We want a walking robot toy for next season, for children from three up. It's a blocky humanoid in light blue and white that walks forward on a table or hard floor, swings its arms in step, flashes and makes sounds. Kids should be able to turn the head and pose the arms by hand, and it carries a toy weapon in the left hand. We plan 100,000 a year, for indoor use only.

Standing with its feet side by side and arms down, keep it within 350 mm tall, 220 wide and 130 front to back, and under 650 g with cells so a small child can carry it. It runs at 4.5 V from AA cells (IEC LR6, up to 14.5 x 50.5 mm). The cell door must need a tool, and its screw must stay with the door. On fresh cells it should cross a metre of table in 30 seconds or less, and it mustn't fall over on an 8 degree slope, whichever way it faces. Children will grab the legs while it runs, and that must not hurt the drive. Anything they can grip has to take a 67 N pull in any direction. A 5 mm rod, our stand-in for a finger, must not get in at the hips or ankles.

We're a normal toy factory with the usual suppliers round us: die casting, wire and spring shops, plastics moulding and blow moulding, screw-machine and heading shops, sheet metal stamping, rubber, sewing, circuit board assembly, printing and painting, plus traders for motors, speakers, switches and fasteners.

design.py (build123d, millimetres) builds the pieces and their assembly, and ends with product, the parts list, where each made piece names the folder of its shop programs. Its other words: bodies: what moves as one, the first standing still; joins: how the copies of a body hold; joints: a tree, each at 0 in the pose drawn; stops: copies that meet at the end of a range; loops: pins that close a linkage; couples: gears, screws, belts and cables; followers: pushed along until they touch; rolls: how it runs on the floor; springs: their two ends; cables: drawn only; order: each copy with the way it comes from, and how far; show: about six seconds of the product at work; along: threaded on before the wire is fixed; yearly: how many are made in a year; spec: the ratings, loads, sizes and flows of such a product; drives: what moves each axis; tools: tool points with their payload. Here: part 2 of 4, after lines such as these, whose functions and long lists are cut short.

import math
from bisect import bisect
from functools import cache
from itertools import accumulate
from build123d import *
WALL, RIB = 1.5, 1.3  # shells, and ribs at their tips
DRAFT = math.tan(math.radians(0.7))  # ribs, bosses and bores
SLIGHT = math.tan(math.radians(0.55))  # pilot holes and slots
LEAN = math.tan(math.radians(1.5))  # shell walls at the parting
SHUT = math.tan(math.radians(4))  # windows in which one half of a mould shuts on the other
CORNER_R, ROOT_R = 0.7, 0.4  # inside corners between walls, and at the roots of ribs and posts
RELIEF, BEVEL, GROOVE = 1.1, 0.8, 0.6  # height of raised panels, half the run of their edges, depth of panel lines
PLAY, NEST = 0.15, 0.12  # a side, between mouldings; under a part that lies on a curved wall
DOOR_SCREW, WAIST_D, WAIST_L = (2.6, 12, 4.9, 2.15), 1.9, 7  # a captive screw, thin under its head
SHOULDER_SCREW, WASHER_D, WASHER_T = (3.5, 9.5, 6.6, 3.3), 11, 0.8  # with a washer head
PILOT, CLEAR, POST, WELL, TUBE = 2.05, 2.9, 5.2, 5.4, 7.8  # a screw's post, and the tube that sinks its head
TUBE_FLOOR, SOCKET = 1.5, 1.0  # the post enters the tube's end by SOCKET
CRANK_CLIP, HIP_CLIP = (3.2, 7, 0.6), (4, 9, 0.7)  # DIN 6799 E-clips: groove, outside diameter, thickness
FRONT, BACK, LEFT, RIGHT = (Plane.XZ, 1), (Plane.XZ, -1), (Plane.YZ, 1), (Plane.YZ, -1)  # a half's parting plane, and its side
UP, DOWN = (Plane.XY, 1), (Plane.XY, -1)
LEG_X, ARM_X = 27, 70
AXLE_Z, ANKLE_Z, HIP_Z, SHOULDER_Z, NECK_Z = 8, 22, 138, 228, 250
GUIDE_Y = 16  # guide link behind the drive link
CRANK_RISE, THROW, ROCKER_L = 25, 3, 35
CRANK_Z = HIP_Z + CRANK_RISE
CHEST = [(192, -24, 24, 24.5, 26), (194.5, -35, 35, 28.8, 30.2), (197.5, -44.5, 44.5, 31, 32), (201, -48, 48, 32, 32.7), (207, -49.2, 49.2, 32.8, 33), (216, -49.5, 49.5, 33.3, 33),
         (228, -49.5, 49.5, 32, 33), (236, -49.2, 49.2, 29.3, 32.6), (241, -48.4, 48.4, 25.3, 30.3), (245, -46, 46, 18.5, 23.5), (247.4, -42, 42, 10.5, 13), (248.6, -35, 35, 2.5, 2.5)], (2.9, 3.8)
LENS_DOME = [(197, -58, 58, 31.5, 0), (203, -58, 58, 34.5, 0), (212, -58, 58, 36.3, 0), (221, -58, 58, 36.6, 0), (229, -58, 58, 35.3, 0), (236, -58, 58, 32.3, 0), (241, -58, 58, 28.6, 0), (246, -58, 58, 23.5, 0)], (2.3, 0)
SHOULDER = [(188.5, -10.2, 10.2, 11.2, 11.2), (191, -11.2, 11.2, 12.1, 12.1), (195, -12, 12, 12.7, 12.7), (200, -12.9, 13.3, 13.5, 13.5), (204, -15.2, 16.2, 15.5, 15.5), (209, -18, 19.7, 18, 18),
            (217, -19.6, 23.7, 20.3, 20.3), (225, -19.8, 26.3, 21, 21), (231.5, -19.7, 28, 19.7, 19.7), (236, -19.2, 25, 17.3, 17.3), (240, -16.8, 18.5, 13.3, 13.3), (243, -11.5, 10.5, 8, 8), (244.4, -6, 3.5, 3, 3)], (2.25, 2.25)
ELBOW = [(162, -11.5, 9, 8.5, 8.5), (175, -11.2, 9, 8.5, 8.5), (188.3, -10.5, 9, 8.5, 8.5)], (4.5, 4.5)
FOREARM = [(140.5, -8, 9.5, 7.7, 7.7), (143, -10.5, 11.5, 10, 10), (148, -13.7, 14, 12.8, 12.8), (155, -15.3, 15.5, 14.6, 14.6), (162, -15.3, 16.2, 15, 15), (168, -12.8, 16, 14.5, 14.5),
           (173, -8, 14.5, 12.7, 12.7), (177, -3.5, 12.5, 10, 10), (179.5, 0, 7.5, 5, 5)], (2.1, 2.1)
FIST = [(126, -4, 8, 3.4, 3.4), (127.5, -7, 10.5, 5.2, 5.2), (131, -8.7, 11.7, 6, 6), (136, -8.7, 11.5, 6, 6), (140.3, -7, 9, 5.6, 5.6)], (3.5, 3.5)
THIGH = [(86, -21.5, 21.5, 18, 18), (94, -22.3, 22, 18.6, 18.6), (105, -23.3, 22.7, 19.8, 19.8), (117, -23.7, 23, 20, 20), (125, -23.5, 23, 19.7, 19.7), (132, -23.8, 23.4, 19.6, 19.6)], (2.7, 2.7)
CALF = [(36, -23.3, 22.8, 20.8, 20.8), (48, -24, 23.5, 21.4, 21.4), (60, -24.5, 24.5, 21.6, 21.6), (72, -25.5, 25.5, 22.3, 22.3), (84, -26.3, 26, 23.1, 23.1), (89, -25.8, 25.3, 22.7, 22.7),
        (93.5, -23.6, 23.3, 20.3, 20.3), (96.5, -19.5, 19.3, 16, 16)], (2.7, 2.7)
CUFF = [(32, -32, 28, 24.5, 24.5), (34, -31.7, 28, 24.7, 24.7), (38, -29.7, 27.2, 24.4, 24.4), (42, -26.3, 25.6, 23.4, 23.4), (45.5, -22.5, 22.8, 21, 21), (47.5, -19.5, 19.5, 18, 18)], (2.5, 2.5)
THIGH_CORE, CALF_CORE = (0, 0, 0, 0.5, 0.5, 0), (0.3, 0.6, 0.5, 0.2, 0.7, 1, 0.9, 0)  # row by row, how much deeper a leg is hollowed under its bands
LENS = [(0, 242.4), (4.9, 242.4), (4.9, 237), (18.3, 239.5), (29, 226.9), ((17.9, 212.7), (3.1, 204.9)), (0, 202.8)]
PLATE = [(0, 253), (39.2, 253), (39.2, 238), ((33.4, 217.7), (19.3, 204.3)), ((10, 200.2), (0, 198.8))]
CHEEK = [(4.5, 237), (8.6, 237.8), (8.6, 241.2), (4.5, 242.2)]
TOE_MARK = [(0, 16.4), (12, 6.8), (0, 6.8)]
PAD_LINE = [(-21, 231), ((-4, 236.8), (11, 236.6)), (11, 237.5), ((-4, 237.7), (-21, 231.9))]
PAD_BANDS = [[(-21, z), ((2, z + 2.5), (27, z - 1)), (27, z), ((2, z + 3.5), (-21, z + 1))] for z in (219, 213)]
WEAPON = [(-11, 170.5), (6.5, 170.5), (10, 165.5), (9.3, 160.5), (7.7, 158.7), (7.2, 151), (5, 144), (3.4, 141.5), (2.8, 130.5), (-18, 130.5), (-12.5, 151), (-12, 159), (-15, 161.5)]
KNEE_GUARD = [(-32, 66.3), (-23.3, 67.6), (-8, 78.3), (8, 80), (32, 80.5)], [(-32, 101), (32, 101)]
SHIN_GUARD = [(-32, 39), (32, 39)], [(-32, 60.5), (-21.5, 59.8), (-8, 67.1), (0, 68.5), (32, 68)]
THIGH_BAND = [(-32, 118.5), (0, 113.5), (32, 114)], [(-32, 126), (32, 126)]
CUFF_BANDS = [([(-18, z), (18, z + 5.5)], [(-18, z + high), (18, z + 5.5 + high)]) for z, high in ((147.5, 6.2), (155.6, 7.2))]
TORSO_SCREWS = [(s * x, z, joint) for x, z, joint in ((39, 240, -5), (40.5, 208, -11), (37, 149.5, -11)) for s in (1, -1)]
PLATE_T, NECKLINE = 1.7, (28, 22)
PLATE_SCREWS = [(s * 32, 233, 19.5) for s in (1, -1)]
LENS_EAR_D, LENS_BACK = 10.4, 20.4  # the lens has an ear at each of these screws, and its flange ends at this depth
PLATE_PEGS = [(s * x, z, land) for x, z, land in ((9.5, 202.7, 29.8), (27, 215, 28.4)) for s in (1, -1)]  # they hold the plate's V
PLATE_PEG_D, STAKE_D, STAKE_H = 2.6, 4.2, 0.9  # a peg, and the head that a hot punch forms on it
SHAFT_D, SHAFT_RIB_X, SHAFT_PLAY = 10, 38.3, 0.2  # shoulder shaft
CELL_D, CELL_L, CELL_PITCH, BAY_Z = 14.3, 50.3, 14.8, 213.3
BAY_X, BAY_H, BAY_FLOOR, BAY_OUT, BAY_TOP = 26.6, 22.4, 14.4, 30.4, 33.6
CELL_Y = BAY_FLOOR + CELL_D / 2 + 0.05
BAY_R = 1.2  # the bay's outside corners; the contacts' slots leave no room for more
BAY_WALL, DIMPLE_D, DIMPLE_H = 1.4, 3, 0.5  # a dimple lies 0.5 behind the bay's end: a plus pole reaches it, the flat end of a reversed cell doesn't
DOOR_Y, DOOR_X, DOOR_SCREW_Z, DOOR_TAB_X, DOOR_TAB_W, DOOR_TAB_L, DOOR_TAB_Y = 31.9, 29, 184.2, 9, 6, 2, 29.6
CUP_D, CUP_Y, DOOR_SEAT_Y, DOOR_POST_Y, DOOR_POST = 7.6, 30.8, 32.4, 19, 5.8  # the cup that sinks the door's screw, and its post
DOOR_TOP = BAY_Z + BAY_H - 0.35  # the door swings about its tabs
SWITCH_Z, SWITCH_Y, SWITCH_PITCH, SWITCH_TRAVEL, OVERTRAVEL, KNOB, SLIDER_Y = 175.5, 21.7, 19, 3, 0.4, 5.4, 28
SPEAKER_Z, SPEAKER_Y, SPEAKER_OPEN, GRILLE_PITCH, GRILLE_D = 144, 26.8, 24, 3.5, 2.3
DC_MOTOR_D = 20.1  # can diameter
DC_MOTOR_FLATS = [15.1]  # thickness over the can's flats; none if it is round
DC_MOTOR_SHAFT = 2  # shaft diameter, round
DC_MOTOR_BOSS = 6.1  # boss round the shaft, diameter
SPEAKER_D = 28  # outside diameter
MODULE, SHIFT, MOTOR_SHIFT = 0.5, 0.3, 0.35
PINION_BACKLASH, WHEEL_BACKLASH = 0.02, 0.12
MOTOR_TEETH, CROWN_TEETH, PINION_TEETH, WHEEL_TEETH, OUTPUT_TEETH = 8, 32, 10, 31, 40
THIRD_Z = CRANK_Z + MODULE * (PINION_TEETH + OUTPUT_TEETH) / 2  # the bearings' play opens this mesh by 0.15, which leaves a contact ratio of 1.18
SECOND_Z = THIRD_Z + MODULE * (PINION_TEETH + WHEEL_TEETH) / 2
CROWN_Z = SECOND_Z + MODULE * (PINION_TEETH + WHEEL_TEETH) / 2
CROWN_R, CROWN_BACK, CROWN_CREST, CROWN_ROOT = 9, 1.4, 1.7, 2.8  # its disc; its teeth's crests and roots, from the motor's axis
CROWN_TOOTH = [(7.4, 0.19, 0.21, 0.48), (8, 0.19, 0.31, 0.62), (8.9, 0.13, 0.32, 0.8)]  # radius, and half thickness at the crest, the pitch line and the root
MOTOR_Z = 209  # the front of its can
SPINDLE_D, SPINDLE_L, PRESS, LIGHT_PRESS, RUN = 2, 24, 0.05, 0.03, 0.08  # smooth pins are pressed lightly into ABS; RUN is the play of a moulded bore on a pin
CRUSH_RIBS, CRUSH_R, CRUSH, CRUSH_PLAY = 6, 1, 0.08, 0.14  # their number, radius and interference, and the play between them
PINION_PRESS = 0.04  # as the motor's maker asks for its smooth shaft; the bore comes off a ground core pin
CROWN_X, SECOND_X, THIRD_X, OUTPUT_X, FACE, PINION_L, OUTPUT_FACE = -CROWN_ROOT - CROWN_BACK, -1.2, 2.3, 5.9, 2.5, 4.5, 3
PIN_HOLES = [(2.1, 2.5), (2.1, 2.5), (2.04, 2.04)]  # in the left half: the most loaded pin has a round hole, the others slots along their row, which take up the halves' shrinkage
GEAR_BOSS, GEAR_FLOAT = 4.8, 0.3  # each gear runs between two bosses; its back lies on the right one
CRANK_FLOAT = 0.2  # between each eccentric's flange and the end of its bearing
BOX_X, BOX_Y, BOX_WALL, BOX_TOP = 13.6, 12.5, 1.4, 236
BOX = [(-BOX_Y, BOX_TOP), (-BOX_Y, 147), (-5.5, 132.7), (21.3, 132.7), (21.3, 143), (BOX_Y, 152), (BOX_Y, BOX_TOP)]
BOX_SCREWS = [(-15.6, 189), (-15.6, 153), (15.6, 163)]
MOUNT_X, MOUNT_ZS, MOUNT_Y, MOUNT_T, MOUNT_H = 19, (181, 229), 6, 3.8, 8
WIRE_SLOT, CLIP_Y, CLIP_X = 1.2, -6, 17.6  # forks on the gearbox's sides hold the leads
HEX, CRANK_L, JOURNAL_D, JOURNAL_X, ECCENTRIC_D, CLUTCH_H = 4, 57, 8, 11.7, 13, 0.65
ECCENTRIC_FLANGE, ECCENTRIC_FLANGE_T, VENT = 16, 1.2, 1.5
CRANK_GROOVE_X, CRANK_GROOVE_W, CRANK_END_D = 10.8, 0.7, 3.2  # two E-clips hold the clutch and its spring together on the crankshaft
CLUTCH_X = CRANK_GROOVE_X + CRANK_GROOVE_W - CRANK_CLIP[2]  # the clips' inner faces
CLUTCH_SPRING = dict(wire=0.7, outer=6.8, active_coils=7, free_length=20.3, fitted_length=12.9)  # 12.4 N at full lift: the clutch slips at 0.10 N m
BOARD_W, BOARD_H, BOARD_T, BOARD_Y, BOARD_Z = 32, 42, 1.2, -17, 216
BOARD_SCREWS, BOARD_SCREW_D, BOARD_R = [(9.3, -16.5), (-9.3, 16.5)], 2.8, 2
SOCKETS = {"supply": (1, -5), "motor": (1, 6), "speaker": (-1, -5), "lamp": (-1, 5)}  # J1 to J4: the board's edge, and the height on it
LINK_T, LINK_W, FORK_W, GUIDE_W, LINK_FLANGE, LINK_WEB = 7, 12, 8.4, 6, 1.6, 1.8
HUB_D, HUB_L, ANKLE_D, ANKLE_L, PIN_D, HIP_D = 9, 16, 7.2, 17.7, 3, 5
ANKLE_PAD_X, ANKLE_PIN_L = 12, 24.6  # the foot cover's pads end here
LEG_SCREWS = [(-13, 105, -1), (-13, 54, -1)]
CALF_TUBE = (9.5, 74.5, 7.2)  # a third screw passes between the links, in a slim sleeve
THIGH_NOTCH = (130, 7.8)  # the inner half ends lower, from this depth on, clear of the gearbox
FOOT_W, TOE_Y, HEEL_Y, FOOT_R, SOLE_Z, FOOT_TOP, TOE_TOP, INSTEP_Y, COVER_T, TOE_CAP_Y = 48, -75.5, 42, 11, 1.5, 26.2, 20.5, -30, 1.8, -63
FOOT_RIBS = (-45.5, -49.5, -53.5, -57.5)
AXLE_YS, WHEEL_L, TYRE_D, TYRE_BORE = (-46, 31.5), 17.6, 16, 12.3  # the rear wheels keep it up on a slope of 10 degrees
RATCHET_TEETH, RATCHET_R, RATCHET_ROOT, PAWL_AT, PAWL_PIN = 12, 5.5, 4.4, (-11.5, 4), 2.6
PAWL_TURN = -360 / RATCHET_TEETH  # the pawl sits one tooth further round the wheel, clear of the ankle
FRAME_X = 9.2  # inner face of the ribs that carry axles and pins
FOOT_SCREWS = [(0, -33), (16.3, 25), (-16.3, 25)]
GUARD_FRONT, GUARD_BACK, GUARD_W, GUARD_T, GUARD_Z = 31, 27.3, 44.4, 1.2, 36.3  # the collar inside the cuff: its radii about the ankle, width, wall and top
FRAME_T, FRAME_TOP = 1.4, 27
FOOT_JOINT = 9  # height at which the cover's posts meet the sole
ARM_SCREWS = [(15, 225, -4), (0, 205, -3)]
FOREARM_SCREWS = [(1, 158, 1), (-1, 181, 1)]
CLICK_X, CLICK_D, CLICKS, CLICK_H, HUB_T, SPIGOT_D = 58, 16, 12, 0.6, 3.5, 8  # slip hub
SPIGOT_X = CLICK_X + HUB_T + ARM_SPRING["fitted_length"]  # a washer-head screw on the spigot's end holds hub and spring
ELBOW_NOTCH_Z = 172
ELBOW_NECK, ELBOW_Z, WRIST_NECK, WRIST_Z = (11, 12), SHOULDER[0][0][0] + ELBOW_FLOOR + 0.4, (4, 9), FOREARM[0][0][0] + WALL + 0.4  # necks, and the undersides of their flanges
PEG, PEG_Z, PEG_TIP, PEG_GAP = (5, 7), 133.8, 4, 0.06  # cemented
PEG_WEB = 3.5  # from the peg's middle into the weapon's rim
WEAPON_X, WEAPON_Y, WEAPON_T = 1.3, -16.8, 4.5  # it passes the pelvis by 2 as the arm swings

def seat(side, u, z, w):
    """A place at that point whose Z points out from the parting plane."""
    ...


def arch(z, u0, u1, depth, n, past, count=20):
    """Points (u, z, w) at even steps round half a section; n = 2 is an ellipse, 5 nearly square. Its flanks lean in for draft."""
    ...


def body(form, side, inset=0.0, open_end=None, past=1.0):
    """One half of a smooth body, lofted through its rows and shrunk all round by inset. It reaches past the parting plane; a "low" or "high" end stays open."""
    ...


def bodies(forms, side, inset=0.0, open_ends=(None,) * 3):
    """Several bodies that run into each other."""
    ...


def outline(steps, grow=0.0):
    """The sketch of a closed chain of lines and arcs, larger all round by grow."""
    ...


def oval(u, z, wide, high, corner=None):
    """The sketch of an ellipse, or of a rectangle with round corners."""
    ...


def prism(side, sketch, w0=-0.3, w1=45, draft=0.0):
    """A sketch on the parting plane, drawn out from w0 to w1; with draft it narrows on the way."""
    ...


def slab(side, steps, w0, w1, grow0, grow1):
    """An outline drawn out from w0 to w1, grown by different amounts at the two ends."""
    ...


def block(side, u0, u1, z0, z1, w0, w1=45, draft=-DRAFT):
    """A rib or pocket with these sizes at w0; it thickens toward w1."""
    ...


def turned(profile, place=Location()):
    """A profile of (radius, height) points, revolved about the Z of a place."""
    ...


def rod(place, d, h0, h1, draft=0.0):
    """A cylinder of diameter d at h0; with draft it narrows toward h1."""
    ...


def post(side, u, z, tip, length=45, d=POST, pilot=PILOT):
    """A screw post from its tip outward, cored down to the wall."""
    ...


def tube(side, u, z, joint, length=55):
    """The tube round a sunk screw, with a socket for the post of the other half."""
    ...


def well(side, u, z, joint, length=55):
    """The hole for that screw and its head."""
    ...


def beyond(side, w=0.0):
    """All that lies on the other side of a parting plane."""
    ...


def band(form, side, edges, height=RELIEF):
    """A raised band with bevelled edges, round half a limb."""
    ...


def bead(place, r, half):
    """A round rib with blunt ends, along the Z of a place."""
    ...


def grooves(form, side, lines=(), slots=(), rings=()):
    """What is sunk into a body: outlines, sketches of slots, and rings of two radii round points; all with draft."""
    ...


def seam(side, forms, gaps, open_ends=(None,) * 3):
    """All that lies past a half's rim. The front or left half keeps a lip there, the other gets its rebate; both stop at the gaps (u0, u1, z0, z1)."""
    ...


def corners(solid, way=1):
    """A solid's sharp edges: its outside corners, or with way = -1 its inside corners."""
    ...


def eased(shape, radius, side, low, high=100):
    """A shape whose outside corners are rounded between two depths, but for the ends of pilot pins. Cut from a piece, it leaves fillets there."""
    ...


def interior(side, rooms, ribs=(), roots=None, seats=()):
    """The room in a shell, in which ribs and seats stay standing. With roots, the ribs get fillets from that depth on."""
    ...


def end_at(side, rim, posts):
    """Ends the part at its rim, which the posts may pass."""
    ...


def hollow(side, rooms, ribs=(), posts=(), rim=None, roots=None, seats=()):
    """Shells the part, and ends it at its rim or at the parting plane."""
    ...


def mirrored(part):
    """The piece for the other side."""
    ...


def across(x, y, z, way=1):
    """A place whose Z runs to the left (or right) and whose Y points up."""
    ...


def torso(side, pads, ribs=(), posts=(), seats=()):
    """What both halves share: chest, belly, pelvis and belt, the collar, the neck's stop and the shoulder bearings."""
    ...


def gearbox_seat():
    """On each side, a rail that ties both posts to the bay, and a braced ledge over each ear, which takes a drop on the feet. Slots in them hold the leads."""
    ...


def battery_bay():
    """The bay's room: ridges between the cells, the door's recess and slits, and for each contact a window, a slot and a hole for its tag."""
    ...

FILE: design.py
def make_torso_back():
    low, high, speaker = BAY_Z - BAY_H, BAY_Z + BAY_H, seat(BACK, 0, SPEAKER_Z, SPEAKER_Y)
    rim = prism(BACK, oval(0, BAY_Z, 2 * BAY_OUT + 0.4, 2 * BAY_H + 5.2, 2), 22, BAY_TOP, LEAN)
    door_screw = seat(BACK, 0, DOOR_SCREW_Z, 0)
    lug = rod(door_screw, CUP_D, CUP_Y, 25, -LEAN)
    rails, slots = gearbox_seat()
    ribs = [*eased(block(BACK, 1 - BAY_OUT, BAY_OUT - 1, low - BAY_WALL, high + BAY_WALL, BAY_FLOOR - BAY_WALL), BAY_R, BACK, 0, 40), rod(door_screw, DOOR_POST, DOOR_POST_Y, 40, -DRAFT), *rails,
            turned([(SPEAKER_OPEN / 2, 0), (SPEAKER_D / 2 + 1.4, 0), (SPEAKER_D / 2 + 1.6, 10), (SPEAKER_OPEN / 2 - 0.2, 10)], speaker)]
    posts = [*(tube(BACK, *screw) for screw in TORSO_SCREWS), *(post(BACK, s * MOUNT_X, MOUNT_ZS[0], MOUNT_Y) for s in (1, -1)),
             *(post(BACK, s * MOUNT_X, MOUNT_ZS[1], MOUNT_Y, 8) for s in (1, -1))]
    seats = [*(post(BACK, s * SWITCH_PITCH / 2, SWITCH_Z, SWITCH_Y, 15, 4.3, 1.7) for s in (1, -1)), block(BACK, -7.4, 7.4, SWITCH_Z - 4.6, SWITCH_Z + 4.6, SLIDER_Y),
             turned([(SPEAKER_D / 2 + PLAY, 0), (SPEAKER_D / 2 + 0.4, -1.5), (SPEAKER_D / 2 + 1.37, -1.5), (SPEAKER_D / 2 + 1.4, 0)], speaker)]
    thread = DOOR_SEAT_Y - WAIST_L  # once undone, the screw's thread stands free in the wide part of the hole
    door_pilot = turned([(0, DOOR_POST_Y - 1), (PILOT / 2 - 0.03, DOOR_POST_Y - 1), (PILOT / 2 + 0.04, thread), (1.55, thread + 0.4), (1.65, CUP_Y), (0, CUP_Y)], door_screw)
    switch_slot = block(BACK, -(KNOB + SWITCH_TRAVEL) / 2 - OVERTRAVEL, (KNOB + SWITCH_TRAVEL) / 2 + OVERTRAVEL, SWITCH_Z - KNOB / 2 - PLAY, SWITCH_Z + KNOB / 2 + PLAY, SLIDER_Y - 1, BAY_TOP, 0)
    grille = [rod(speaker * Pos(GRILLE_PITCH * (i + j / 2), GRILLE_PITCH * j * math.sqrt(3) / 2), GRILLE_D, 0, 8) for i in range(-3, 4) for j in range(-3, 4) if abs(i + j) < 4]
    bay = battery_bay()
    with BuildPart() as back:
        add(torso(BACK, [rim, lug], ribs, posts, seats))
        add([bay, *slots, *(well(BACK, *screw) for screw in TORSO_SCREWS), door_pilot, switch_slot, *grille], mode=Mode.SUBTRACT)
    return back.part


def chest_plate(peg):
    """The plate with pegs of this profile, measured from their lands in the torso."""
    pegs = [turned([*peg, (PLATE_PEG_D / 2, 0), (PLATE_PEG_D / 2 + 10 * SLIGHT, 10), (0, 10)], seat(FRONT, *at)) for at in PLATE_PEGS]
    cheek = body(CHEST, FRONT, -PLATE_T - 0.9) & prism(FRONT, outline(CHEEK), 20)
    with BuildPart() as plate:
        add([body(CHEST, FRONT, -PLATE_T) & prism(FRONT, outline(PLATE), 3), cheek, cheek.mirror(Plane.YZ)])
        hollow(FRONT, [body(CHEST, FRONT, -NEST)], pegs, [post(FRONT, *screw, 20) for screw in PLATE_SCREWS])
        add(prism(UP, oval(0, 0, 2 * NECKLINE[0], 2 * NECKLINE[1]), 241, 255), mode=Mode.SUBTRACT)
        add(prism(FRONT, outline(LENS, PLAY), 19), mode=Mode.SUBTRACT)
    return plate.part


def make_chest_plate():
    """As fitted: its pegs are staked behind the torso's wall."""
    with BuildPart() as plate:
        add(chest_plate([(0, -STAKE_H), (STAKE_D / 2 - 0.5, -STAKE_H), (STAKE_D / 2, 0.5 - STAKE_H), (STAKE_D / 2, 0)]))
    return plate.part


def make_chest_lens():
    with BuildSketch() as flange:  # behind the torso's wall, with two ears
        add(outline(LENS, 1.8))
        for u, z, _ in PLATE_SCREWS:
            add(oval(u, z, LENS_EAR_D, LENS_EAR_D))
        with Locations(*((u, z) for u, z, _ in PLATE_PEGS)):  # clear of the plate's pegs
            Circle(POST / 2 + 0.4, mode=Mode.SUBTRACT)
        with Locations((0, LENS[0][1] - 0.3)):  # clear of the neck
            Rectangle(16, 5, align=(Align.CENTER, Align.MIN), mode=Mode.SUBTRACT)
    ears = [seat(FRONT, *screw) for screw in PLATE_SCREWS]
    with BuildPart() as lens:
        add(body(CHEST, FRONT, WALL + NEST) & prism(FRONT, flange.sketch, 5))
        add(body(LENS_DOME, FRONT) & slab(FRONT, LENS, 14, 38, 0.1, -0.2))
        add(body(LENS_DOME, FRONT, -0.6) & prism(FRONT, oval(0, 239.7, 8.4, 1.4, 0.5), 20))  # ridge on its tab
        add(body(CHEST, FRONT, WALL + 1.75) - [rod(ear, TUBE, -TUBE_FLOOR, 20, -DRAFT) for ear in ears], mode=Mode.SUBTRACT)
        add(body(LENS_DOME, FRONT, 1.6) & slab(FRONT, LENS, 12, 38, -1.3, -1.63), mode=Mode.SUBTRACT)
        add([turned([(0, -2), (CLEAR / 2, -2), (CLEAR / 2, 0), (WELL / 2, 0), (WELL / 2 + 20 * DRAFT, 20), (0, 20)], ear) for ear in ears], mode=Mode.SUBTRACT)
        add(block(FRONT, -24, 24, 236, 246, LENS_BACK, 10, 0), mode=Mode.SUBTRACT)  # the flange's upper edge ends blunt
    return lens.part


def make_battery_door():
    top, bottom = DOOR_TOP, BAY_Z - BAY_H - 2.4
    with BuildPart() as door:
        with BuildSketch(Plane.XZ.offset(-DOOR_Y)):
            with Locations((0, (top + bottom) / 2)):
                RectangleRounded(2 * DOOR_X, top - bottom, 1)
            Polygon((-2, DOOR_SCREW_Z - 2), (2, DOOR_SCREW_Z - 2), (10, bottom + 1), (-10, bottom + 1), align=None)
        extrude(amount=DOOR_Y - BAY_TOP)
        cup = seat(BACK, 0, DOOR_SCREW_Z, 0)
        add(rod(cup, CUP_D, CUP_Y, BAY_TOP + 1, DRAFT))
        add([rod(cup, WELL, DOOR_SEAT_Y, BAY_TOP + 2), rod(cup, WAIST_D + 0.2, CUP_Y - 1, BAY_TOP)], mode=Mode.SUBTRACT)  # the screw is wound through, and then can't fall out
        for x in (DOOR_TAB_X, -DOOR_TAB_X):
            notch = block(BACK, x - DOOR_TAB_W, x + DOOR_TAB_W, top + DRAFT * (DOOR_Y - DOOR_TAB_Y), top + 4, DOOR_TAB_Y, BAY_TOP)
            add(block(BACK, x - DOOR_TAB_W / 2, x + DOOR_TAB_W / 2, top - 1.8, top + DOOR_TAB_L, DOOR_TAB_Y - 1.3, DOOR_Y) - notch)
        add([block(BACK, s * 8, s * 9.2, BAY_Z - 17, BAY_Z + 17, CELL_Y + CELL_D / 2 + 0.25, DOOR_Y) for s in (1, -1)])  # they keep the cells down
        add([block(BACK, -8, 8, z, z + 1.2, BAY_TOP + 0.5, BAY_TOP) for z in (bottom + 5, bottom + 7.5, bottom + 10)])  # thumb grip
    return door.part


def make_switch_slider():
    with BuildPart() as slider:
        add(block(UP, -5.6, 5.6, -4.2, 4.2, -1.3, -0.1, 0))
        add(block(UP, -KNOB / 2, KNOB / 2, -KNOB / 2, KNOB / 2, -0.1, 4.4, DRAFT))
        add(block(UP, -KNOB / 2, KNOB / 2, -KNOB / 2, KNOB / 2, -1.3, SWITCH_Y - SLIDER_Y + 0.15, DRAFT))
        add(block(UP, -1.58, 1.58, -1.58, 1.58, -7, 3, DRAFT / 2), mode=Mode.SUBTRACT)
    return slider.part


# ================================================================ arms
def upper_arm(side, posts):
    """Half a left upper arm about its own centre line: shoulder pad, bearings and guides for the shoulder's cartridge, and the square hole for the elbow."""
    axis, washer_x = across(-ARM_X, 0, SHOULDER_Z), SPIGOT_X + WASHER_T + PLAY - ARM_X
    collar_x, guide = CLICK_X - 2.1 - ARM_X, CLICK_D / 2 + PLAY + 0.1
    with BuildSketch() as marks:
        with Locations(Location((17, 235.8), -14), Location((18, 230.5), -8)):
            SlotOverall(9.5, 1.8)
    bands = [[(-15, z), (15, z), (15, z + 0.8), (-15, z + 0.8)] for z in (194.5, 200)]
    ribs = [block(side, -15, 15, 186, ELBOW_Z - 0.45, -0.5), block(side, collar_x - RIB, collar_x, 214, 246, -0.5), block(side, washer_x + 0.1, washer_x + 0.1 + RIB, SHOULDER_Z - guide - RIB, SHOULDER_Z + guide + RIB, -0.5),
            *(block(side, collar_x - 0.5, washer_x + 0.5, SHOULDER_Z + s * guide, SHOULDER_Z + s * (guide + RIB), -0.5) for s in (1, -1))]
    room = interior(side, [body(SHOULDER, side, WALL)], [*ribs, *posts], roots=0.4)
    lines = grooves(SHOULDER, side, [PAD_LINE, *PAD_BANDS, *bands], [marks.sketch], [(-13.5, 227, 1.9, 2.9)])
    with BuildPart() as half:
        add(body(SHOULDER, side).cut(Part([*room.solids(), *lines.solids()])))
        end_at(side, seam(side, [SHOULDER], [(-30, 30, 180, 202), (-30, 30, 211, 221.5), (-30, -10, 215, 235)]), posts)
        add([rod(axis, SHAFT_D + 2 * PLAY, 48, CLICK_X - 1), rod(axis, SHOULDER_SCREW[2] + 2 * PLAY, CLICK_X, ARM_X + washer_x + 3),
             block(side, -ELBOW_NECK[0] / 2 - 0.05, ELBOW_NECK[0] / 2 + 0.05, 187, ELBOW_Z + 1, ELBOW_NECK[1] / 2 + 0.1, -1)], mode=Mode.SUBTRACT)
    return half.part


@cache
def make_left_arm_front():
    with BuildPart() as front:
        add(upper_arm(FRONT, [post(FRONT, u, z, -joint) for u, z, joint in ARM_SCREWS]))
    return front.part


@cache
def make_left_arm_back():
    with BuildPart() as back:
        add(upper_arm(BACK, [tube(BACK, *screw) for screw in ARM_SCREWS]))
        add([well(BACK, *screw) for screw in ARM_SCREWS], mode=Mode.SUBTRACT)
    return back.part


def make_right_arm_front():
    return mirrored(make_left_arm_front())


def make_right_arm_back():
    return mirrored(make_left_arm_back())


@cache
def gauntlet():
    """The right half of a forearm, solid, with its notched elbow block and two bands."""
    with BuildPart() as half:
        barrel, elbow = bodies((FOREARM, ELBOW), RIGHT)
        add(elbow)
        add(block(RIGHT, -13, -7.5, ELBOW_NOTCH_Z, ELBOW_NOTCH_Z + 1.3, 3, 10) - body(ELBOW, RIGHT, GROOVE), mode=Mode.SUBTRACT)
        add(barrel)
        for edges in CUFF_BANDS:
            add(band(FOREARM, RIGHT, edges, 0.8))
    return half.part


def forearm(side, posts):
    """Half a forearm; a square neck and flange hold it in the upper arm."""
    wide, deep = ELBOW_NECK
    with BuildPart() as half:
        add(gauntlet() if side == RIGHT else gauntlet().mirror(Plane.YZ))
        add(block(side, -deep / 2, deep / 2, 187.5, ELBOW_Z + 0.5, -0.6, wide / 2, DRAFT))
        add(block(side, -deep / 2 - 1.3, deep / 2 + 1.3, ELBOW_Z - 0.2, ELBOW_Z + 1.4, -0.5, wide / 2 + 1.3, DRAFT))
        hollow(side, bodies((FOREARM, ELBOW), side, WALL), posts=posts, rim=seam(side, (FOREARM, ELBOW), [(-20, 20, 130, 145), (-20, 20, 184, 200)]))
        add(block(side, -deep / 2 + 1.6, deep / 2 - 1.6, 185.9, ELBOW_Z + 3, -1, wide / 2 - 1.6, DRAFT), mode=Mode.SUBTRACT)
        add(block(side, 1 - WRIST_NECK[1] / 2 - 0.1, 1 + WRIST_NECK[1] / 2 + 0.1, 139, WRIST_Z + 1, WRIST_NECK[0] / 2 + 0.1, -1), mode=Mode.SUBTRACT)
    return half.part


def make_forearm_shell():
    with BuildPart() as shell:
        add(forearm(RIGHT, [post(RIGHT, u, z, -joint) for u, z, joint in FOREARM_SCREWS]))
    return shell.part


def make_forearm_cover():
    with BuildPart() as cover:
        add(forearm(LEFT, [tube(LEFT, *screw) for screw in FOREARM_SCREWS]))
        add([well(LEFT, *screw) for screw in FOREARM_SCREWS], mode=Mode.SUBTRACT)
    return cover.part


def palm(grow=0.0):
    """The hollow of a left fist."""
    return prism(LEFT, oval(2.3, 133.4, 13.4 + 2 * grow, 9 + 2 * grow, 2.5), -7, 3.6 + grow, LEAN)


@cache
def fist():
    wide, deep = WRIST_NECK
    with BuildPart() as hand:
        add(body(FIST, LEFT))
        add(grooves(FIST, LEFT, slots=[oval(y, 129, 0.9, 12, 0.4) for y in (-3.2, 1.5, 6.2)]), mode=Mode.SUBTRACT)  # four fingers
        add(beyond(LEFT), mode=Mode.SUBTRACT)
        mirror(about=Plane.YZ)
        add(block(LEFT, 1 - deep / 2, 1 + deep / 2, 139, WRIST_Z, -wide / 2, wide / 2, 0))
        add([block(side, 1 - deep / 2 - 1.2, 1 + deep / 2 + 1.2, WRIST_Z - 0.1, WRIST_Z + 1.4, 0, wide / 2 + 1.8, DRAFT) for side in (LEFT, RIGHT)])
        add(palm(), mode=Mode.SUBTRACT)
    return hand.part


def peg(grow, w0, w1, draft=0.0, u=0):
    """The flat peg between weapon and hand."""
    return prism(FRONT, oval(u, PEG_Z, PEG[0] + 2 * grow, PEG[1] + 2 * grow, 1.2 + grow), w0, w1, draft)


def make_left_hand():
    with BuildPart() as hand:
        add(fist())
        add(peg(PEG_GAP, PEG_TIP - 0.5, 12), mode=Mode.SUBTRACT)  # takes the weapon's peg
    return hand.part


def make_right_hand():
    return mirrored(fist())


def make_weapon():
    face, pod = WEAPON_T - WEAPON_Y, Pos(-16, WEAPON_Y - WEAPON_T + 0.6, 0)
    with BuildPart() as weapon:
        add([slab(FRONT, WEAPON, -WEAPON_Y, face - 0.7, 0, -0.1), slab(FRONT, WEAPON, face - 0.7, face, -0.1, -0.8)])
        add(prism(FRONT, oval(-15, 143, 8.6, 21, 1), -WEAPON_Y, face - 0.5, LEAN))  # the sight's base runs into the blade along its whole length
        add(turned([(0, 133.2), (2.4, 133.4), (3.1, 134.2), (3.1, 142), (2.6, 142.4), (2.6, 143.6), (3.1, 144), (3.1, 151.8), (2.4, 152.6), (0, 152.8)], pod))  # sight
        add(prism(FRONT, outline(WEAPON, -1.6), -WEAPON_Y - 1, face - WALL), mode=Mode.SUBTRACT)
        add([prism(FRONT, oval(-13.5, 140.5, 8.4, 12, 1), -WEAPON_Y - 1, face - WALL), prism(FRONT, oval(-16, 143, 3, 16, 1), -WEAPON_Y - 1, face + 0.3, LEAN)], mode=Mode.SUBTRACT)
        add([peg(0, 9, end, draft, -WEAPON_X) for end, draft in ((PEG_TIP, 0), (face - 1, -DRAFT))])  # peg and its stem
        chamfer(weapon.edges().group_by(Axis.Y)[-1], 0.4)
        add(block(FRONT, -WEAPON_X, PEG_WEB - WEAPON_X, PEG_Z - PEG[1] / 3, PEG_Z + PEG[1] / 2, -WEAPON_Y, face - 1))  # joins the peg to the rim
        gusset = outline([(-9, PEG_Z + PEG[1] / 2), (-9, PEG_Z), (-face, PEG_Z), (-face, PEG_Z + 13), (WEAPON_Y, PEG_Z + 11)])
        add(block(FRONT, -WEAPON_X - 0.8, 0.8 - WEAPON_X, PEG_Z, PEG_Z + 14, 9, face - 1) & prism(LEFT, gusset, -4, 4))
        add(prism(FRONT, oval(-WEAPON_X, PEG_Z, PEG[0] - 2.6, PEG[1] - 2.6, 1), PEG_TIP, face - 2.5, SLIGHT), mode=Mode.SUBTRACT)
    return weapon.part


# ================================================================ legs
LIMB, LIMB_ENDS = (THIGH, CALF, CUFF), ("high", None, "low")
LIMB_ROOM = [*(([(*row[:3], row[3] + more, row[4] + more) for row, more in zip(rows, core)], fullness) for (rows, fullness), core in ((THIGH, THIGH_CORE), (CALF, CALF_CORE))), CUFF]
SHIN_BUTTON = Pos(0, -27.6, 45) * Rot(75, 0, 0)


def shin_button(inset=0.0):
    return turned([(0, -6 - 2 * inset), (5.3 - inset, -6 - 2 * inset), (5 - inset, -0.7 - inset), (4.3 - inset, -inset), (0.8, 0.3 - inset), (0, 0.3 - inset)], SHIN_BUTTON)


def leg(side, posts):
    """Half a leg cover about its own centre line: thigh, knee guard, shin and cuff."""
    with BuildPart() as half:
        for solid in bodies(LIMB, side):
            add(solid)
        add(band(THIGH, side, THIGH_BAND, 0.8))
        add(band(CALF, side, KNEE_GUARD))
        add(band(CALF, side, SHIN_GUARD, 0.8))
        add(body(CALF, side, -1.6) & prism(FRONT, oval(0, 45, 25, 15.6), 10))  # arch over the instep
        add(shin_button() - beyond(side, -0.4))
        hollow(side, [*bodies(LIMB_ROOM, side, WALL, LIMB_ENDS), shin_button(WALL)], posts=posts, rim=seam(side, LIMB, [(-40, -15, 38, 52), (-40, 40, 20, 33), (-40, 40, 131, 140)], LIMB_ENDS), roots=0.4)
    return half.part


@cache
def make_left_leg_outer():
    shoulders = [turned([(2, 1.05), (3.6, 1.05), (3.9, 25), (2, 25)], seat(LEFT, u, z, 0)) for u, z, _ in LEG_SCREWS]  # they bear on the drive link's lugs
    with BuildPart() as outer:
        add(leg(LEFT, [post(LEFT, *CALF_TUBE[:2], 0), *(post(LEFT, u, z, joint - SOCKET) + shoulder for (u, z, joint), shoulder in zip(LEG_SCREWS, shoulders))]))
    return outer.part


@cache
def make_left_leg_inner():
    calf, long = seat(RIGHT, *CALF_TUBE), CALF_TUBE[2]
    sleeve = turned([(0, -long), (POST / 2, -long), (POST / 2 + long * DRAFT, 0), (TUBE / 2, 0), (TUBE / 2 + 30 * DRAFT, 30), (0, 30)], calf)
    with BuildPart() as inner:
        add(leg(RIGHT, [sleeve, *(tube(RIGHT, u, z, SOCKET - joint) for u, z, joint in LEG_SCREWS)]))
        add([well(RIGHT, *CALF_TUBE), *(well(RIGHT, u, z, SOCKET - joint) for u, z, joint in LEG_SCREWS)], mode=Mode.SUBTRACT)
        add([rod(calf, CLEAR, 0, -long - 1, -SLIGHT), block(RIGHT, -30, 30, THIGH_NOTCH[0], HIP_Z, THIGH_NOTCH[1], 30)], mode=Mode.SUBTRACT)
    return inner.part


def make_right_leg_outer():
    return mirrored(make_left_leg_outer())


def make_right_leg_inner():
    return mirrored(make_left_leg_inner())


# ================================================================ feet
PAWL_PIVOT = Vector(PAWL_AT).rotate(Axis.Z, PAWL_TURN)
PAWL_SPOTS = [(y + PAWL_PIVOT.X, AXLE_Z + PAWL_PIVOT.Y) for y in AXLE_YS]
JOURNALS = [*((y, AXLE_Z, SPINDLE_D) for y in AXLE_YS), *((y, z, PAWL_PIN) for y, z in PAWL_SPOTS)]


def instep(drop=0.0):
    """All below the foot's top, lowered by drop."""
    slope = (FOOT_TOP - TOE_TOP) / (INSTEP_Y - TOE_Y)
    with BuildSketch() as side:
        Polygon((-120, -40), (80, -40), (80, FOOT_TOP - drop), (INSTEP_Y, FOOT_TOP - drop), (-120, TOE_TOP + (-120 - TOE_Y) * slope - drop), align=None)
        fillet(side.vertices().filter_by(lambda v: abs(v.X - INSTEP_Y) < 0.01), 60 - drop)
    return prism(LEFT, side.sketch, -70, 70)


def foot_block(inset=0.0):
    """The foot's plan, drawn down to the sole with draft and rounded there."""
    plan = oval(0, (TOE_Y + HEEL_Y) / 2, FOOT_W + 0.4 - 2 * inset, HEEL_Y - TOE_Y + 0.4 - 2 * inset, FOOT_R - inset)
    with BuildPart() as solid:
        add(prism(UP, plan, 30, SOLE_Z + inset, LEAN))
        fillet(solid.edges().group_by(Axis.Z)[0], 4.5 - inset)
    return solid.part


@cache
def foot():
    """The whole foot as one solid, from which sole and cover are cut."""
    with BuildPart() as solid:
        add(foot_block() & instep())
        fillet([edge for edge in solid.edges() if edge.bounding_box().min.Z > TOE_TOP - 1 and len([f for f in solid.faces() if edge in f.edges() and f.normal_at().Z > 0.9]) == 1], 1.2)
    return solid.part


def frame(profile, tip, root):
    """A pair of ribs along the foot with this side profile."""
    return [block(UP, s * FRAME_X, s * (FRAME_X + FRAME_T), -70, HEEL_Y - 3, tip, root) & prism(LEFT, outline(profile), -20, 20) for s in (1, -1)]


def stairs(k, gap):
    """The edge of a rib from a pawl's bearing down to its axle's; the cover's riser stands a gap behind the sole's."""
    (y, z), axle = PAWL_SPOTS[k], AXLE_YS[k]
    return [(y + 3.4 + gap, z), (y + 3.7 + gap, AXLE_Z), (axle + 4, AXLE_Z)]


def journals():
    return [rod(across(0, y, z), d + 0.2, -12.5, 12.5) for y, z, d in JOURNALS]


def guard(inset=0.0, top=GUARD_Z):
    """The collar's form. It is curved about the ankle, so the cuff's rim passes it closely all through the stride."""
    rings = []
    for z in (FOOT_TOP - 3, FOOT_TOP + 1, FOOT_TOP + 5, top):
        front, back = (math.sqrt((r - inset) ** 2 - (z - ANKLE_Z) ** 2) for r in (GUARD_FRONT, GUARD_BACK))
        flank = [(p.Z, p.X, z) for p in arch(z, -front, back, GUARD_W / 2 - inset - LEAN * (z - FOOT_TOP), CUFF[1][0], 0.001, 12)]
        rings.append(Wire([Edge.make_spline(flank + [(-x, y, z) for x, y, z in flank[-2:0:-1]], periodic=True, parameters=list(range(25)))]))
    return Solid.make_loft(rings)


def guard_mouth():
    """The ribs are cut down inside the collar."""
    return prism(UP, oval(0, -2.2, 37.2, 44.2, 17.6), FRAME_TOP, GUARD_Z + 1, -SHUT)


def ankle_hole(y, reach=1):
    """The hole for an ankle pin through both pads, with a lead-in on the left."""
    r = (PIN_D - PRESS) / 2
    return turned([(0, -ANKLE_PAD_X - 0.5), (r, -ANKLE_PAD_X - 0.5), (r, ANKLE_PAD_X - 0.4), (r + 0.4, ANKLE_PAD_X), (r + 0.4, ANKLE_PAD_X + reach), (0, ANKLE_PAD_X + reach)], across(0, y, ANKLE_Z))

def make_sole():
    """A tub; its short ribs close the cover's bearings from below, and prop it under the ankle."""
    ribs = [[(y - 3.9, 2), (y - 3.6, z), *stairs(k, 0), (AXLE_YS[k] + 4.2, 2)] for k, (y, z) in enumerate(PAWL_SPOTS)]
    prop = [(-2.7, 2), (-2.4, PAWL_SPOTS[0][1]), (2.4, PAWL_SPOTS[0][1]), (2.7, 2)]
    with BuildPart() as sole:
        add(foot())
        add(block(UP, -30, 30, TOE_CAP_Y, HEEL_Y + 5, 30, 10, DRAFT) - instep(COVER_T), mode=Mode.SUBTRACT)
        add(slab(FRONT, TOE_MARK, -TOE_Y - 0.7, 0.7 - TOE_Y, 0.5, -0.9))
        add(foot_block(WALL) - [tube(DOWN, x, y, -FOOT_JOINT, 12) for x, y in FOOT_SCREWS], mode=Mode.SUBTRACT)
        add([rib for profile in (*ribs, prop) for rib in frame(profile, ANKLE_Z, 2)])
        add(journals(), mode=Mode.SUBTRACT)
        add([block(UP, -WHEEL_L / 2 - PLAY, WHEEL_L / 2 + PLAY, y - 7.2, y + 7.2, 0, 6, 0) for y in AXLE_YS], mode=Mode.SUBTRACT)
        add([well(DOWN, x, y, -FOOT_JOINT, 12) for x, y in FOOT_SCREWS], mode=Mode.SUBTRACT)
    return sole.part


def make_foot_cover():
    """Its two long ribs carry the ankle pins in closed holes, and stand on the axles."""
    (pawl_y, pawl_z), slope = PAWL_SPOTS[0], (FOOT_TOP - TOE_TOP) / (INSTEP_Y - TOE_Y)
    profile = [(pawl_y - 4, GUARD_Z), (pawl_y - 3.6, pawl_z), *stairs(0, 0.3), (AXLE_YS[0] + 4.2, pawl_z), *stairs(1, 0.3), (AXLE_YS[1] + 4.6, GUARD_Z)]
    webs = [block(UP, s * (FRAME_X + 0.5), s * (GUARD_W / 2 - 0.6), (GUIDE_Y - RIB) / 2, (GUIDE_Y + RIB) / 2, ANKLE_Z - 2, GUARD_Z) for s in (1, -1)]
    pads = [block(UP, s * (FRAME_X + 0.5), s * (ANKLE_PAD_X - 0.06), y - 3.4, y + 3.4, pawl_z, GUARD_Z) for s in (1, -1) for y in (0, GUIDE_Y)]
    ribs = [*frame(profile, AXLE_Z, GUARD_Z), *webs, *(post(UP, x, y, FOOT_JOINT, 17) for x, y in FOOT_SCREWS)]
    with BuildPart() as room:
        add([instep(COVER_T), guard(GUARD_T, GUARD_Z + 0.3)])
        add(ribs, mode=Mode.SUBTRACT)
        add(eased(room.part, ROOT_R, UP, AXLE_Z + 10, GUARD_Z), mode=Mode.REPLACE)
        add(pads, mode=Mode.SUBTRACT)
    with BuildPart() as cover:
        add(foot())
        add(guard())  # keeps fingers from under the cuff
        fillet(corners(cover.solid(), -1), ROOT_R)
        add(block(UP, -30, 30, -80, TOE_CAP_Y + PLAY, 30, 10) - foot_block(WALL + PLAY), mode=Mode.SUBTRACT)  # room for the toe cap
        for y, half in [(-38.5, 20), *((y, 15) for y in FOOT_RIBS)]:
            add(bead(across(0, y, TOE_TOP + (y - TOE_Y) * slope - 0.45), 1.1, half))
        add(room.part, mode=Mode.SUBTRACT)
        add([guard_mouth(), *journals(), *(ankle_hole(y) for y in (0, GUIDE_Y))], mode=Mode.SUBTRACT)
    return cover.part


# ================================================================ gearbox
CROWN_L = SECOND_X + FACE + 0.5 - CROWN_X
GEAR_SEATS = [(CROWN_Z, CROWN_X, CROWN_L), (SECOND_Z, SECOND_X, FACE + PINION_L), (THIRD_Z, THIRD_X, FACE + PINION_L)]  # each gear's height, back and length
HIPS, HIP_BOSS_X = [(0, HIP_Z), (GUIDE_Y, HIP_Z)], LEG_X - HUB_L / 2 - 0.2
CRANK_BOSS_X = LEG_X - LINK_T / 2 - 0.1 - ECCENTRIC_FLANGE_T - CRANK_FLOAT


def involute(teeth, shift, backlash, phase, addendum=1.0, dedendum=1.25):
    """The sketch of a spur gear with 20 degree teeth; one tooth stands at phase."""
    angle, pitch = math.radians(20), MODULE * teeth / 2
    base, root, tip = pitch * math.cos(angle), pitch + MODULE * (shift - dedendum), pitch + MODULE * (shift + addendum)
    unrolled = lambda r: math.tan(a := math.acos(min(base / r, 1))) - a
    half = lambda r: (math.pi * MODULE / 2 + 2 * shift * MODULE * math.tan(angle) - backlash) / (2 * pitch) + unrolled(pitch) - unrolled(r)
    start, steps = max(base, root), []
    for k in range(teeth):
        at = lambda r, way: (r * math.cos(a := math.radians(phase) + 2 * math.pi * k / teeth + way * half(r)), r * math.sin(a))
        middle, foot = (start + tip) / 2, root < base - 0.05
        low = start if foot else root
        steps += [at(root, -1), *([at(low, -1)] if foot else []), (at(middle, -1), at(tip, -1)), at(tip, 1), (at(middle, 1), at(low, 1)), *([at(root, 1)] if foot else [])]
    return outline(steps)


def pinion_teeth():
    return involute(PINION_TEETH, SHIFT, PINION_BACKLASH, -90)


def wheel_teeth(teeth):
    return involute(teeth, -SHIFT, WHEEL_BACKLASH, 90 + 180 / teeth)


def bore(d, low, high, grip=None):
    """A hole along Z with a lead-in at each end. With grip it fits only between those heights, and is relieved with draft from there."""
    start, end = grip or (low + 0.3, high - 0.3)
    lead = lambda z, stop, way: [(d / 2 + 0.2, z + 0.3 * way), *([(d / 2 + 0.2 + DRAFT * abs(stop - z), stop)] if abs(stop - z) > 0.4 else [])]
    return turned([(0, low), *lead(start, low, -1)[::-1], (d / 2, start), (d / 2, end), *lead(end, high, 1), (0, high)])


def crush_bore(d, low, high):
    """A hole that is free on a pin of diameter d, with round ribs that the pin flattens: it grips without play, and without straining its boss."""
    rib = turned([(0, low), (CRUSH_R - 0.4, low), (CRUSH_R, low + 0.6), (CRUSH_R, high - 0.6), (CRUSH_R - 0.4, high), (0, high)], Pos((d - CRUSH) / 2 + CRUSH_R, 0))
    return bore(d + CRUSH_PLAY, low, high) - [rib.rotate(Axis.Z, 360 * k / CRUSH_RIBS) for k in range(CRUSH_RIBS)]


def ridges(count, r0, r1, z, way, high, crest, root, first=0):
    """Radial ridges with sloping flanks, standing on the plane z: the teeth of a slip clutch."""
    section = outline([(-root / 2, z), (root / 2, z), (crest / 2, z + way * high), (-crest / 2, z + way * high)])
    return [prism(LEFT, section, r0, r1).rotate(Axis.Z, first + 360 * k / count) for k in range(count)]


def hexagon(flats):
    with BuildSketch() as sketch:
        RegularPolygon(flats / 2, 6, major_radius=False)
    return sketch.sketch


def hexagon_bore(flats, mouth, end):
    """A hexagon hole along Z, with a lead-in at its mouth."""
    way = math.copysign(1, end - mouth)
    return Solid.make_loft([hexagon(size).wire().moved(Pos(0, 0, z)) for size, z in ((flats + 0.7, mouth), (flats, mouth + 0.5 * way), (flats, end))], ruled=True)


def make_motor_pinion():
    with BuildPart() as pinion:
        add(prism(UP, involute(MOTOR_TEETH, MOTOR_SHIFT, PINION_BACKLASH, 180, 0.95, 1.2), 0, 5))
        add(bore(DC_MOTOR_SHAFT - PINION_PRESS, 0, 5), mode=Mode.SUBTRACT)
    return pinion.part


def make_crown_gear():
    """Its teeth follow the pinion's flanks, and so grow thicker toward the rim."""
    levels = [-CROWN_X - off for off in (CROWN_CREST, MODULE * MOTOR_TEETH / 2, CROWN_ROOT + 0.05)]
    flanks = [[(r, half, z) for half, z in zip(halves, levels)] for r, *halves in CROWN_TOOTH]
    tooth = Solid.make_loft([Wire.make_polygon(flank + [(r, -half, z) for r, half, z in flank[::-1]]) for flank in flanks], ruled=True)
    with BuildPart() as crown:
        Cylinder(CROWN_R, CROWN_BACK, align=(Align.CENTER, Align.CENTER, Align.MIN))
        add([tooth.rotate(Axis.Z, 90 + 360 * (k + 0.5) / CROWN_TEETH) for k in range(CROWN_TEETH)])
        add(prism(UP, pinion_teeth(), CROWN_BACK, CROWN_L))
        add(bore(SPINDLE_D + RUN, 0, CROWN_L), mode=Mode.SUBTRACT)
    return crown.part


def make_compound_gear():
    with BuildPart() as gear:
        add(prism(UP, wheel_teeth(WHEEL_TEETH), 0, FACE))
        add(prism(UP, pinion_teeth(), FACE, FACE + PINION_L))
        add(bore(SPINDLE_D + RUN, 0, FACE + PINION_L), mode=Mode.SUBTRACT)
    return gear.part


def make_output_gear():
    hub = CLUTCH_SPRING["fitted_length"] - CLUTCH_X - OUTPUT_X
    with BuildPart() as gear:
        add(prism(UP, wheel_teeth(OUTPUT_TEETH), 0, OUTPUT_FACE))
        add(rod(Location(), 7.4, 0, hub, DRAFT))  # the spring bears on it
        add(ridges(6, 3.2, 6.8, OUTPUT_FACE, -1, CLUTCH_H + 0.1, 0.6, 2.1), mode=Mode.SUBTRACT)
        add(bore(HEX / math.cos(math.pi / 6) + 0.06, hub, OUTPUT_FACE), mode=Mode.SUBTRACT)  # loose on the hexagon's corners
    return gear.part


def make_clutch_disc():
    """It slips onto the hexagon, and the spring holds it against an E-clip."""
    high = CLUTCH_X - OUTPUT_X - OUTPUT_FACE
    with BuildPart() as disc:
        Cylinder(6.6, high, align=(Align.CENTER, Align.CENTER, Align.MIN))
        add(ridges(6, 3.5, 6.4, 0, -1, CLUTCH_H, 0.7, 2.0))
        add(hexagon_bore(HEX + 0.04, high, 0), mode=Mode.SUBTRACT)
    return disc.part


def make_crankshaft():
    with BuildPart() as shaft:
        add(hexagon(HEX))
        extrude(amount=CRANK_L / 2, both=True)
        start, end = CRANK_GROOVE_X, CRANK_GROOVE_X + CRANK_GROOVE_W
        for place in (Location(), Rot(180, 0, 0)):  # on each side a chamfer, and the groove for an E-clip
            add(turned([(CRANK_END_D / 2, CRANK_L / 2), (CRANK_END_D / 2 + 1, CRANK_L / 2 - 1), (CRANK_END_D / 2 + 1, CRANK_L / 2)], place), mode=Mode.SUBTRACT)
            add(turned([(CRANK_CLIP[0] / 2, start), (HEX, start), (HEX, end), (CRANK_CLIP[0] / 2, end)], place), mode=Mode.SUBTRACT)
    return shaft.part


def make_eccentric():
    """It is pressed on until the crankshaft's end meets the floor of its bore."""
    low, high, floor = LEG_X - LINK_T / 2 - 0.1 - JOURNAL_X, LEG_X + LINK_T / 2 - JOURNAL_X, CRANK_L / 2 - JOURNAL_X
    flange = low - ECCENTRIC_FLANGE_T
    with BuildPart() as eccentric:
        add(turned([(0, 0), (JOURNAL_D / 2 - 0.45, 0), (JOURNAL_D / 2 - flange * SLIGHT, 0.3), (JOURNAL_D / 2, flange), (0, flange)]))
        add(turned([(0, flange), (ECCENTRIC_FLANGE / 2, flange), (ECCENTRIC_FLANGE / 2, low), (ECCENTRIC_D / 2, low), (ECCENTRIC_D / 2 - LINK_T * SLIGHT, high - 0.6),
                    (ECCENTRIC_D / 2 - 0.6, high), (0, high)], Pos(0, THROW)))
        add(rod(Pos(0, THROW), ECCENTRIC_D - 3.6, high, low + 0.6, DRAFT) - rod(Location(), JOURNAL_D - 0.6, high + 1, low, -DRAFT), mode=Mode.SUBTRACT)
        grip = floor - 8
        add([prism(UP, hexagon(HEX - PRESS), grip, floor), prism(UP, hexagon(HEX - PRESS), grip, 0, -SLIGHT), hexagon_bore(HEX, 0, 0.6), rod(Location(), VENT, floor, high)], mode=Mode.SUBTRACT)
    return eccentric.part


def can(grow):
    """The motor's section across its shaft."""
    with BuildSketch() as section:
        Circle(DC_MOTOR_D / 2 + grow)
        Rectangle(DC_MOTOR_FLATS[0] + 2 * grow, 30, mode=Mode.INTERSECT)
    return section.sketch


def board_boss(side):
    """The place of the board's screw on this half, looking forward."""
    u, v = BOARD_SCREWS[side[1] < 0]
    return seat(FRONT, u, BOARD_Z + v, 0)


def gearbox(side):
    """What both halves share: the tray, the crank's bearing, the hip outriggers, the motor's cradle, the ears and the forks for the leads."""
    inside, hub = BOX_X - BOX_WALL, HIP_BOSS_X
    cradle = [block(side, -BOX_Y, BOX_Y, z - RIB, z, -1, BOX_X) for z in (MOTOR_Z - 0.1, MOTOR_Z + 6, MOTOR_Z + 17)]
    brace = block(side, 1.5 - BOX_Y, BOX_Y - 1.5, CRANK_Z - RIB / 2, CRANK_Z + RIB / 2, BOX_X + 5, BOX_X - 0.5)  # of the crank's bearing
    motor = [prism(UP, can(0.08), MOTOR_Z + 1, MOTOR_Z + 20), rod(Location(), DC_MOTOR_BOSS + 0.05, MOTOR_Z - 3, MOTOR_Z + 1),
             block(side, -8.4, 8.4, BOX_TOP - 3, BOX_TOP + 1, 3.3, -1)]  # its can, its front bearing, and its rear bearing and terminals
    ears = [block(side, MOUNT_Y - MOUNT_T, MOUNT_Y, z - MOUNT_H / 2, z + MOUNT_H / 2, BOX_X - 0.5, MOUNT_X + 3, DRAFT * 0.8) for z in MOUNT_ZS]
    notches = [prism(FRONT, oval(side[1] * (MOUNT_X + 3), z, 6 + CLEAR, CLEAR, CLEAR / 2 - 0.01), -MOUNT_Y - 1, 0) for z in MOUNT_ZS]
    forks = [block(side, CLIP_Y - 1.5, CLIP_Y + 1.5, BOARD_Z + v + s * WIRE_SLOT / 2, BOARD_Z + v + s * (WIRE_SLOT / 2 + RIB), BOX_X, CLIP_X, SLIGHT)
             for edge, v in SOCKETS.values() if edge == side[1] for s in (1, -1)]
    journal = turned([(0, 11), (JOURNAL_D / 2 + 0.06 - (CRANK_BOSS_X - 11) * SLIGHT, 11), (JOURNAL_D / 2 + 0.06, CRANK_BOSS_X - 0.3), (JOURNAL_D / 2 + 0.36, CRANK_BOSS_X), (0, CRANK_BOSS_X)],
                     seat(side, 0, CRANK_Z, 0))
    with BuildPart() as half:
        add(eased(slab(side, BOX, 0, BOX_X, 0, -0.17), CORNER_R + BOX_WALL, side, 1))
        add(eased(slab(side, BOX, -1, inside, -BOX_WALL, -BOX_WALL - 0.16) - cradle, CORNER_R, side, 1), mode=Mode.SUBTRACT)
        add([*(rod(seat(side, y, z, 0), HIP_D + 3.8, BOX_X - 1, hub, LEAN) for y, z in HIPS), rod(seat(side, 0, CRANK_Z, 0), JOURNAL_D + 3.8, BOX_X - 0.5, CRANK_BOSS_X, LEAN), brace])
        fillet([edge for edge in corners(half.solid(), -1) if abs((edge @ 0.5).X) > BOX_X - 1], ROOT_R)
        add(motor, mode=Mode.SUBTRACT)
        add([*ears, *forks, rod(board_boss(side), POST + 0.2, BOX_Y - 1, -BOARD_Y, DRAFT)])
        add([*notches, rod(board_boss(side), PILOT, -BOARD_Y, 9, SLIGHT), journal, *(crush_bore(HIP_D, inside, hub).moved(seat(side, y, z, 0)) for y, z in HIPS)], mode=Mode.SUBTRACT)
    return half.part


def gear_boss(place, tip):
    """A boss on the tray's floor, with a fillet at its root."""
    with BuildPart() as boss:
        add([rod(Location(), GEAR_BOSS, BOX_X - 1, tip, DRAFT), rod(Location(), GEAR_BOSS + 3 * CORNER_R, BOX_X - 1, BOX_X - BOX_WALL)])
        fillet(corners(boss.solid(), -1), CORNER_R)
    return boss.part.moved(place)


def slotted(steps, wide, high):
    """A hole along Z, round or a slot along Y; each step gives how much it is widened a side, and at what height."""
    if wide == high:
        return turned([(0, steps[0][1]), *((wide / 2 + grow, z) for grow, z in steps), (0, steps[-1][1])])
    rings = []
    for grow, z in steps:
        with BuildSketch(Plane.XY.offset(z)) as ring:
            SlotOverall(high + 2 * grow, wide + 2 * grow, rotation=90)
        rings.append(ring.sketch.wire())
    return Solid.make_loft(rings, ruled=True)


def make_gearbox_left():
    bosses, holes = [], []
    for (z, back, long), (wide, high) in zip(GEAR_SEATS, PIN_HOLES):  # a funnel finds each pin as the halves close
        place, tip, floor = seat(LEFT, 0, z, 0), back + long + GEAR_FLOAT, SPINDLE_L / 2 + 0.2
        bosses.append(gear_boss(place, tip))
        holes.append(slotted([(0.55, tip), (max(floor - tip - 3.3, 0) * DRAFT, tip + 0.8), (0, max(floor - 2.5, tip + 0.9)), (0, floor)], wide, high).moved(place))
    for y, z in BOX_SCREWS:
        bosses += [turned([(0, -SOCKET), (POST / 2 - 0.3, -SOCKET), (POST / 2, -0.7), (POST / 2, 0), (POST / 2 - 0.08, 6.5), (0, 6.5)], seat(LEFT, y, z, 0)),
                   block(LEFT, math.copysign(BOX_Y - 1, y), y, z - 0.9, z + 0.9, 6.2, 0)]
        holes.append(rod(seat(LEFT, y, z, 0), PILOT, -SOCKET, 6.5, SLIGHT))
    with BuildPart() as half:
        add(gearbox(LEFT))
        add(bosses)
        add(holes, mode=Mode.SUBTRACT)
    return half.part


def make_gearbox_right():
    bosses, holes = [], []
    for k, (z, back, _) in enumerate(GEAR_SEATS):  # the pins are pressed in to the floor; the lower bosses end as half shells, clear of the gear above
        place, tip, floor, fit = seat(RIGHT, 0, z, 0), 0.02 - back, SPINDLE_L / 2, (SPINDLE_D - LIGHT_PRESS) / 2
        boss = gear_boss(place, tip)
        bosses.append(boss - block(RIGHT, -3, 3, z + 0.1, z + 4, 0.5 - GEAR_SEATS[k - 1][1], -5) if k else boss)
        holes.append(turned([(0, tip), (SPINDLE_D / 2 + 0.15, tip), (SPINDLE_D / 2 + 0.03, floor - 5.4), (fit, floor - 5), (fit, floor), (0, floor)], place))
    for y, z in BOX_SCREWS:
        bosses.append(rod(seat(RIGHT, y, z, 0), TUBE, 0, SOCKET + TUBE_FLOOR, DRAFT))
        holes += [rod(seat(RIGHT, y, z, 0), WELL, 0, SOCKET), rod(seat(RIGHT, y, z, 0), CLEAR, 0, 4)]
    with BuildPart() as half:
        add(gearbox(RIGHT))
        add(bosses)
        add(holes, mode=Mode.SUBTRACT)
    return half.part


def make_board():
    with BuildPart() as board:
        with BuildSketch():
            RectangleRounded(BOARD_W, BOARD_H, BOARD_R)
            with Locations(*BOARD_SCREWS):
                Circle(BOARD_SCREW_D / 2, mode=Mode.SUBTRACT)
        extrude(amount=BOARD_T)
    return board.part


# ================================================================ links and wheels
LEG_L = HIP_Z - ANKLE_Z


def link_hubs():
    """The eyes of a link, which run on the hip pin and the ankle pin."""
    for z, d, long, pin in ((0, HUB_D, HUB_L, HIP_D), (-LEG_L, ANKLE_D, ANKLE_L, PIN_D)):
        waist, end = (pin + RUN) / 2, long / 2
        mouth = [(waist + (end - 0.3) * SLIGHT, end - 0.3), (waist + 0.35, end), (0, end)]
        add(turned([(0, -end), (d / 2 - end * DRAFT, -end), (d / 2, 0), (d / 2 - end * DRAFT, end), (0, end)], Pos(0, z)))
        add(turned([*((r, -h) for r, h in mouth[::-1]), (waist, 0), *mouth], Pos(0, z)), mode=Mode.SUBTRACT)


def ribbed(steps, pockets, deep):
    """A link: a web between flanges, with draft to both sides. It is deep at the hip, and tapers to the ankle and to the yoke."""
    flank = [(-LEG_L - 5, LINK_T / 2), (-LEG_L, LINK_T / 2), (-6, deep / 2), (3, deep / 2), (13, LINK_T / 2), (70, LINK_T / 2)]
    depth = prism(LEFT, outline(flank + [(z, -w) for z, w in flank[::-1]]), -20, 20)
    add([slab(side, steps, 0, deep, 0, -deep * SLIGHT) & depth for side in (UP, DOWN)])
    add([pocket for side in (UP, DOWN) for pocket in eased(prism(side, pockets, LINK_WEB / 2, deep, -SLIGHT), CORNER_R, side, 0, LINK_WEB)], mode=Mode.SUBTRACT)
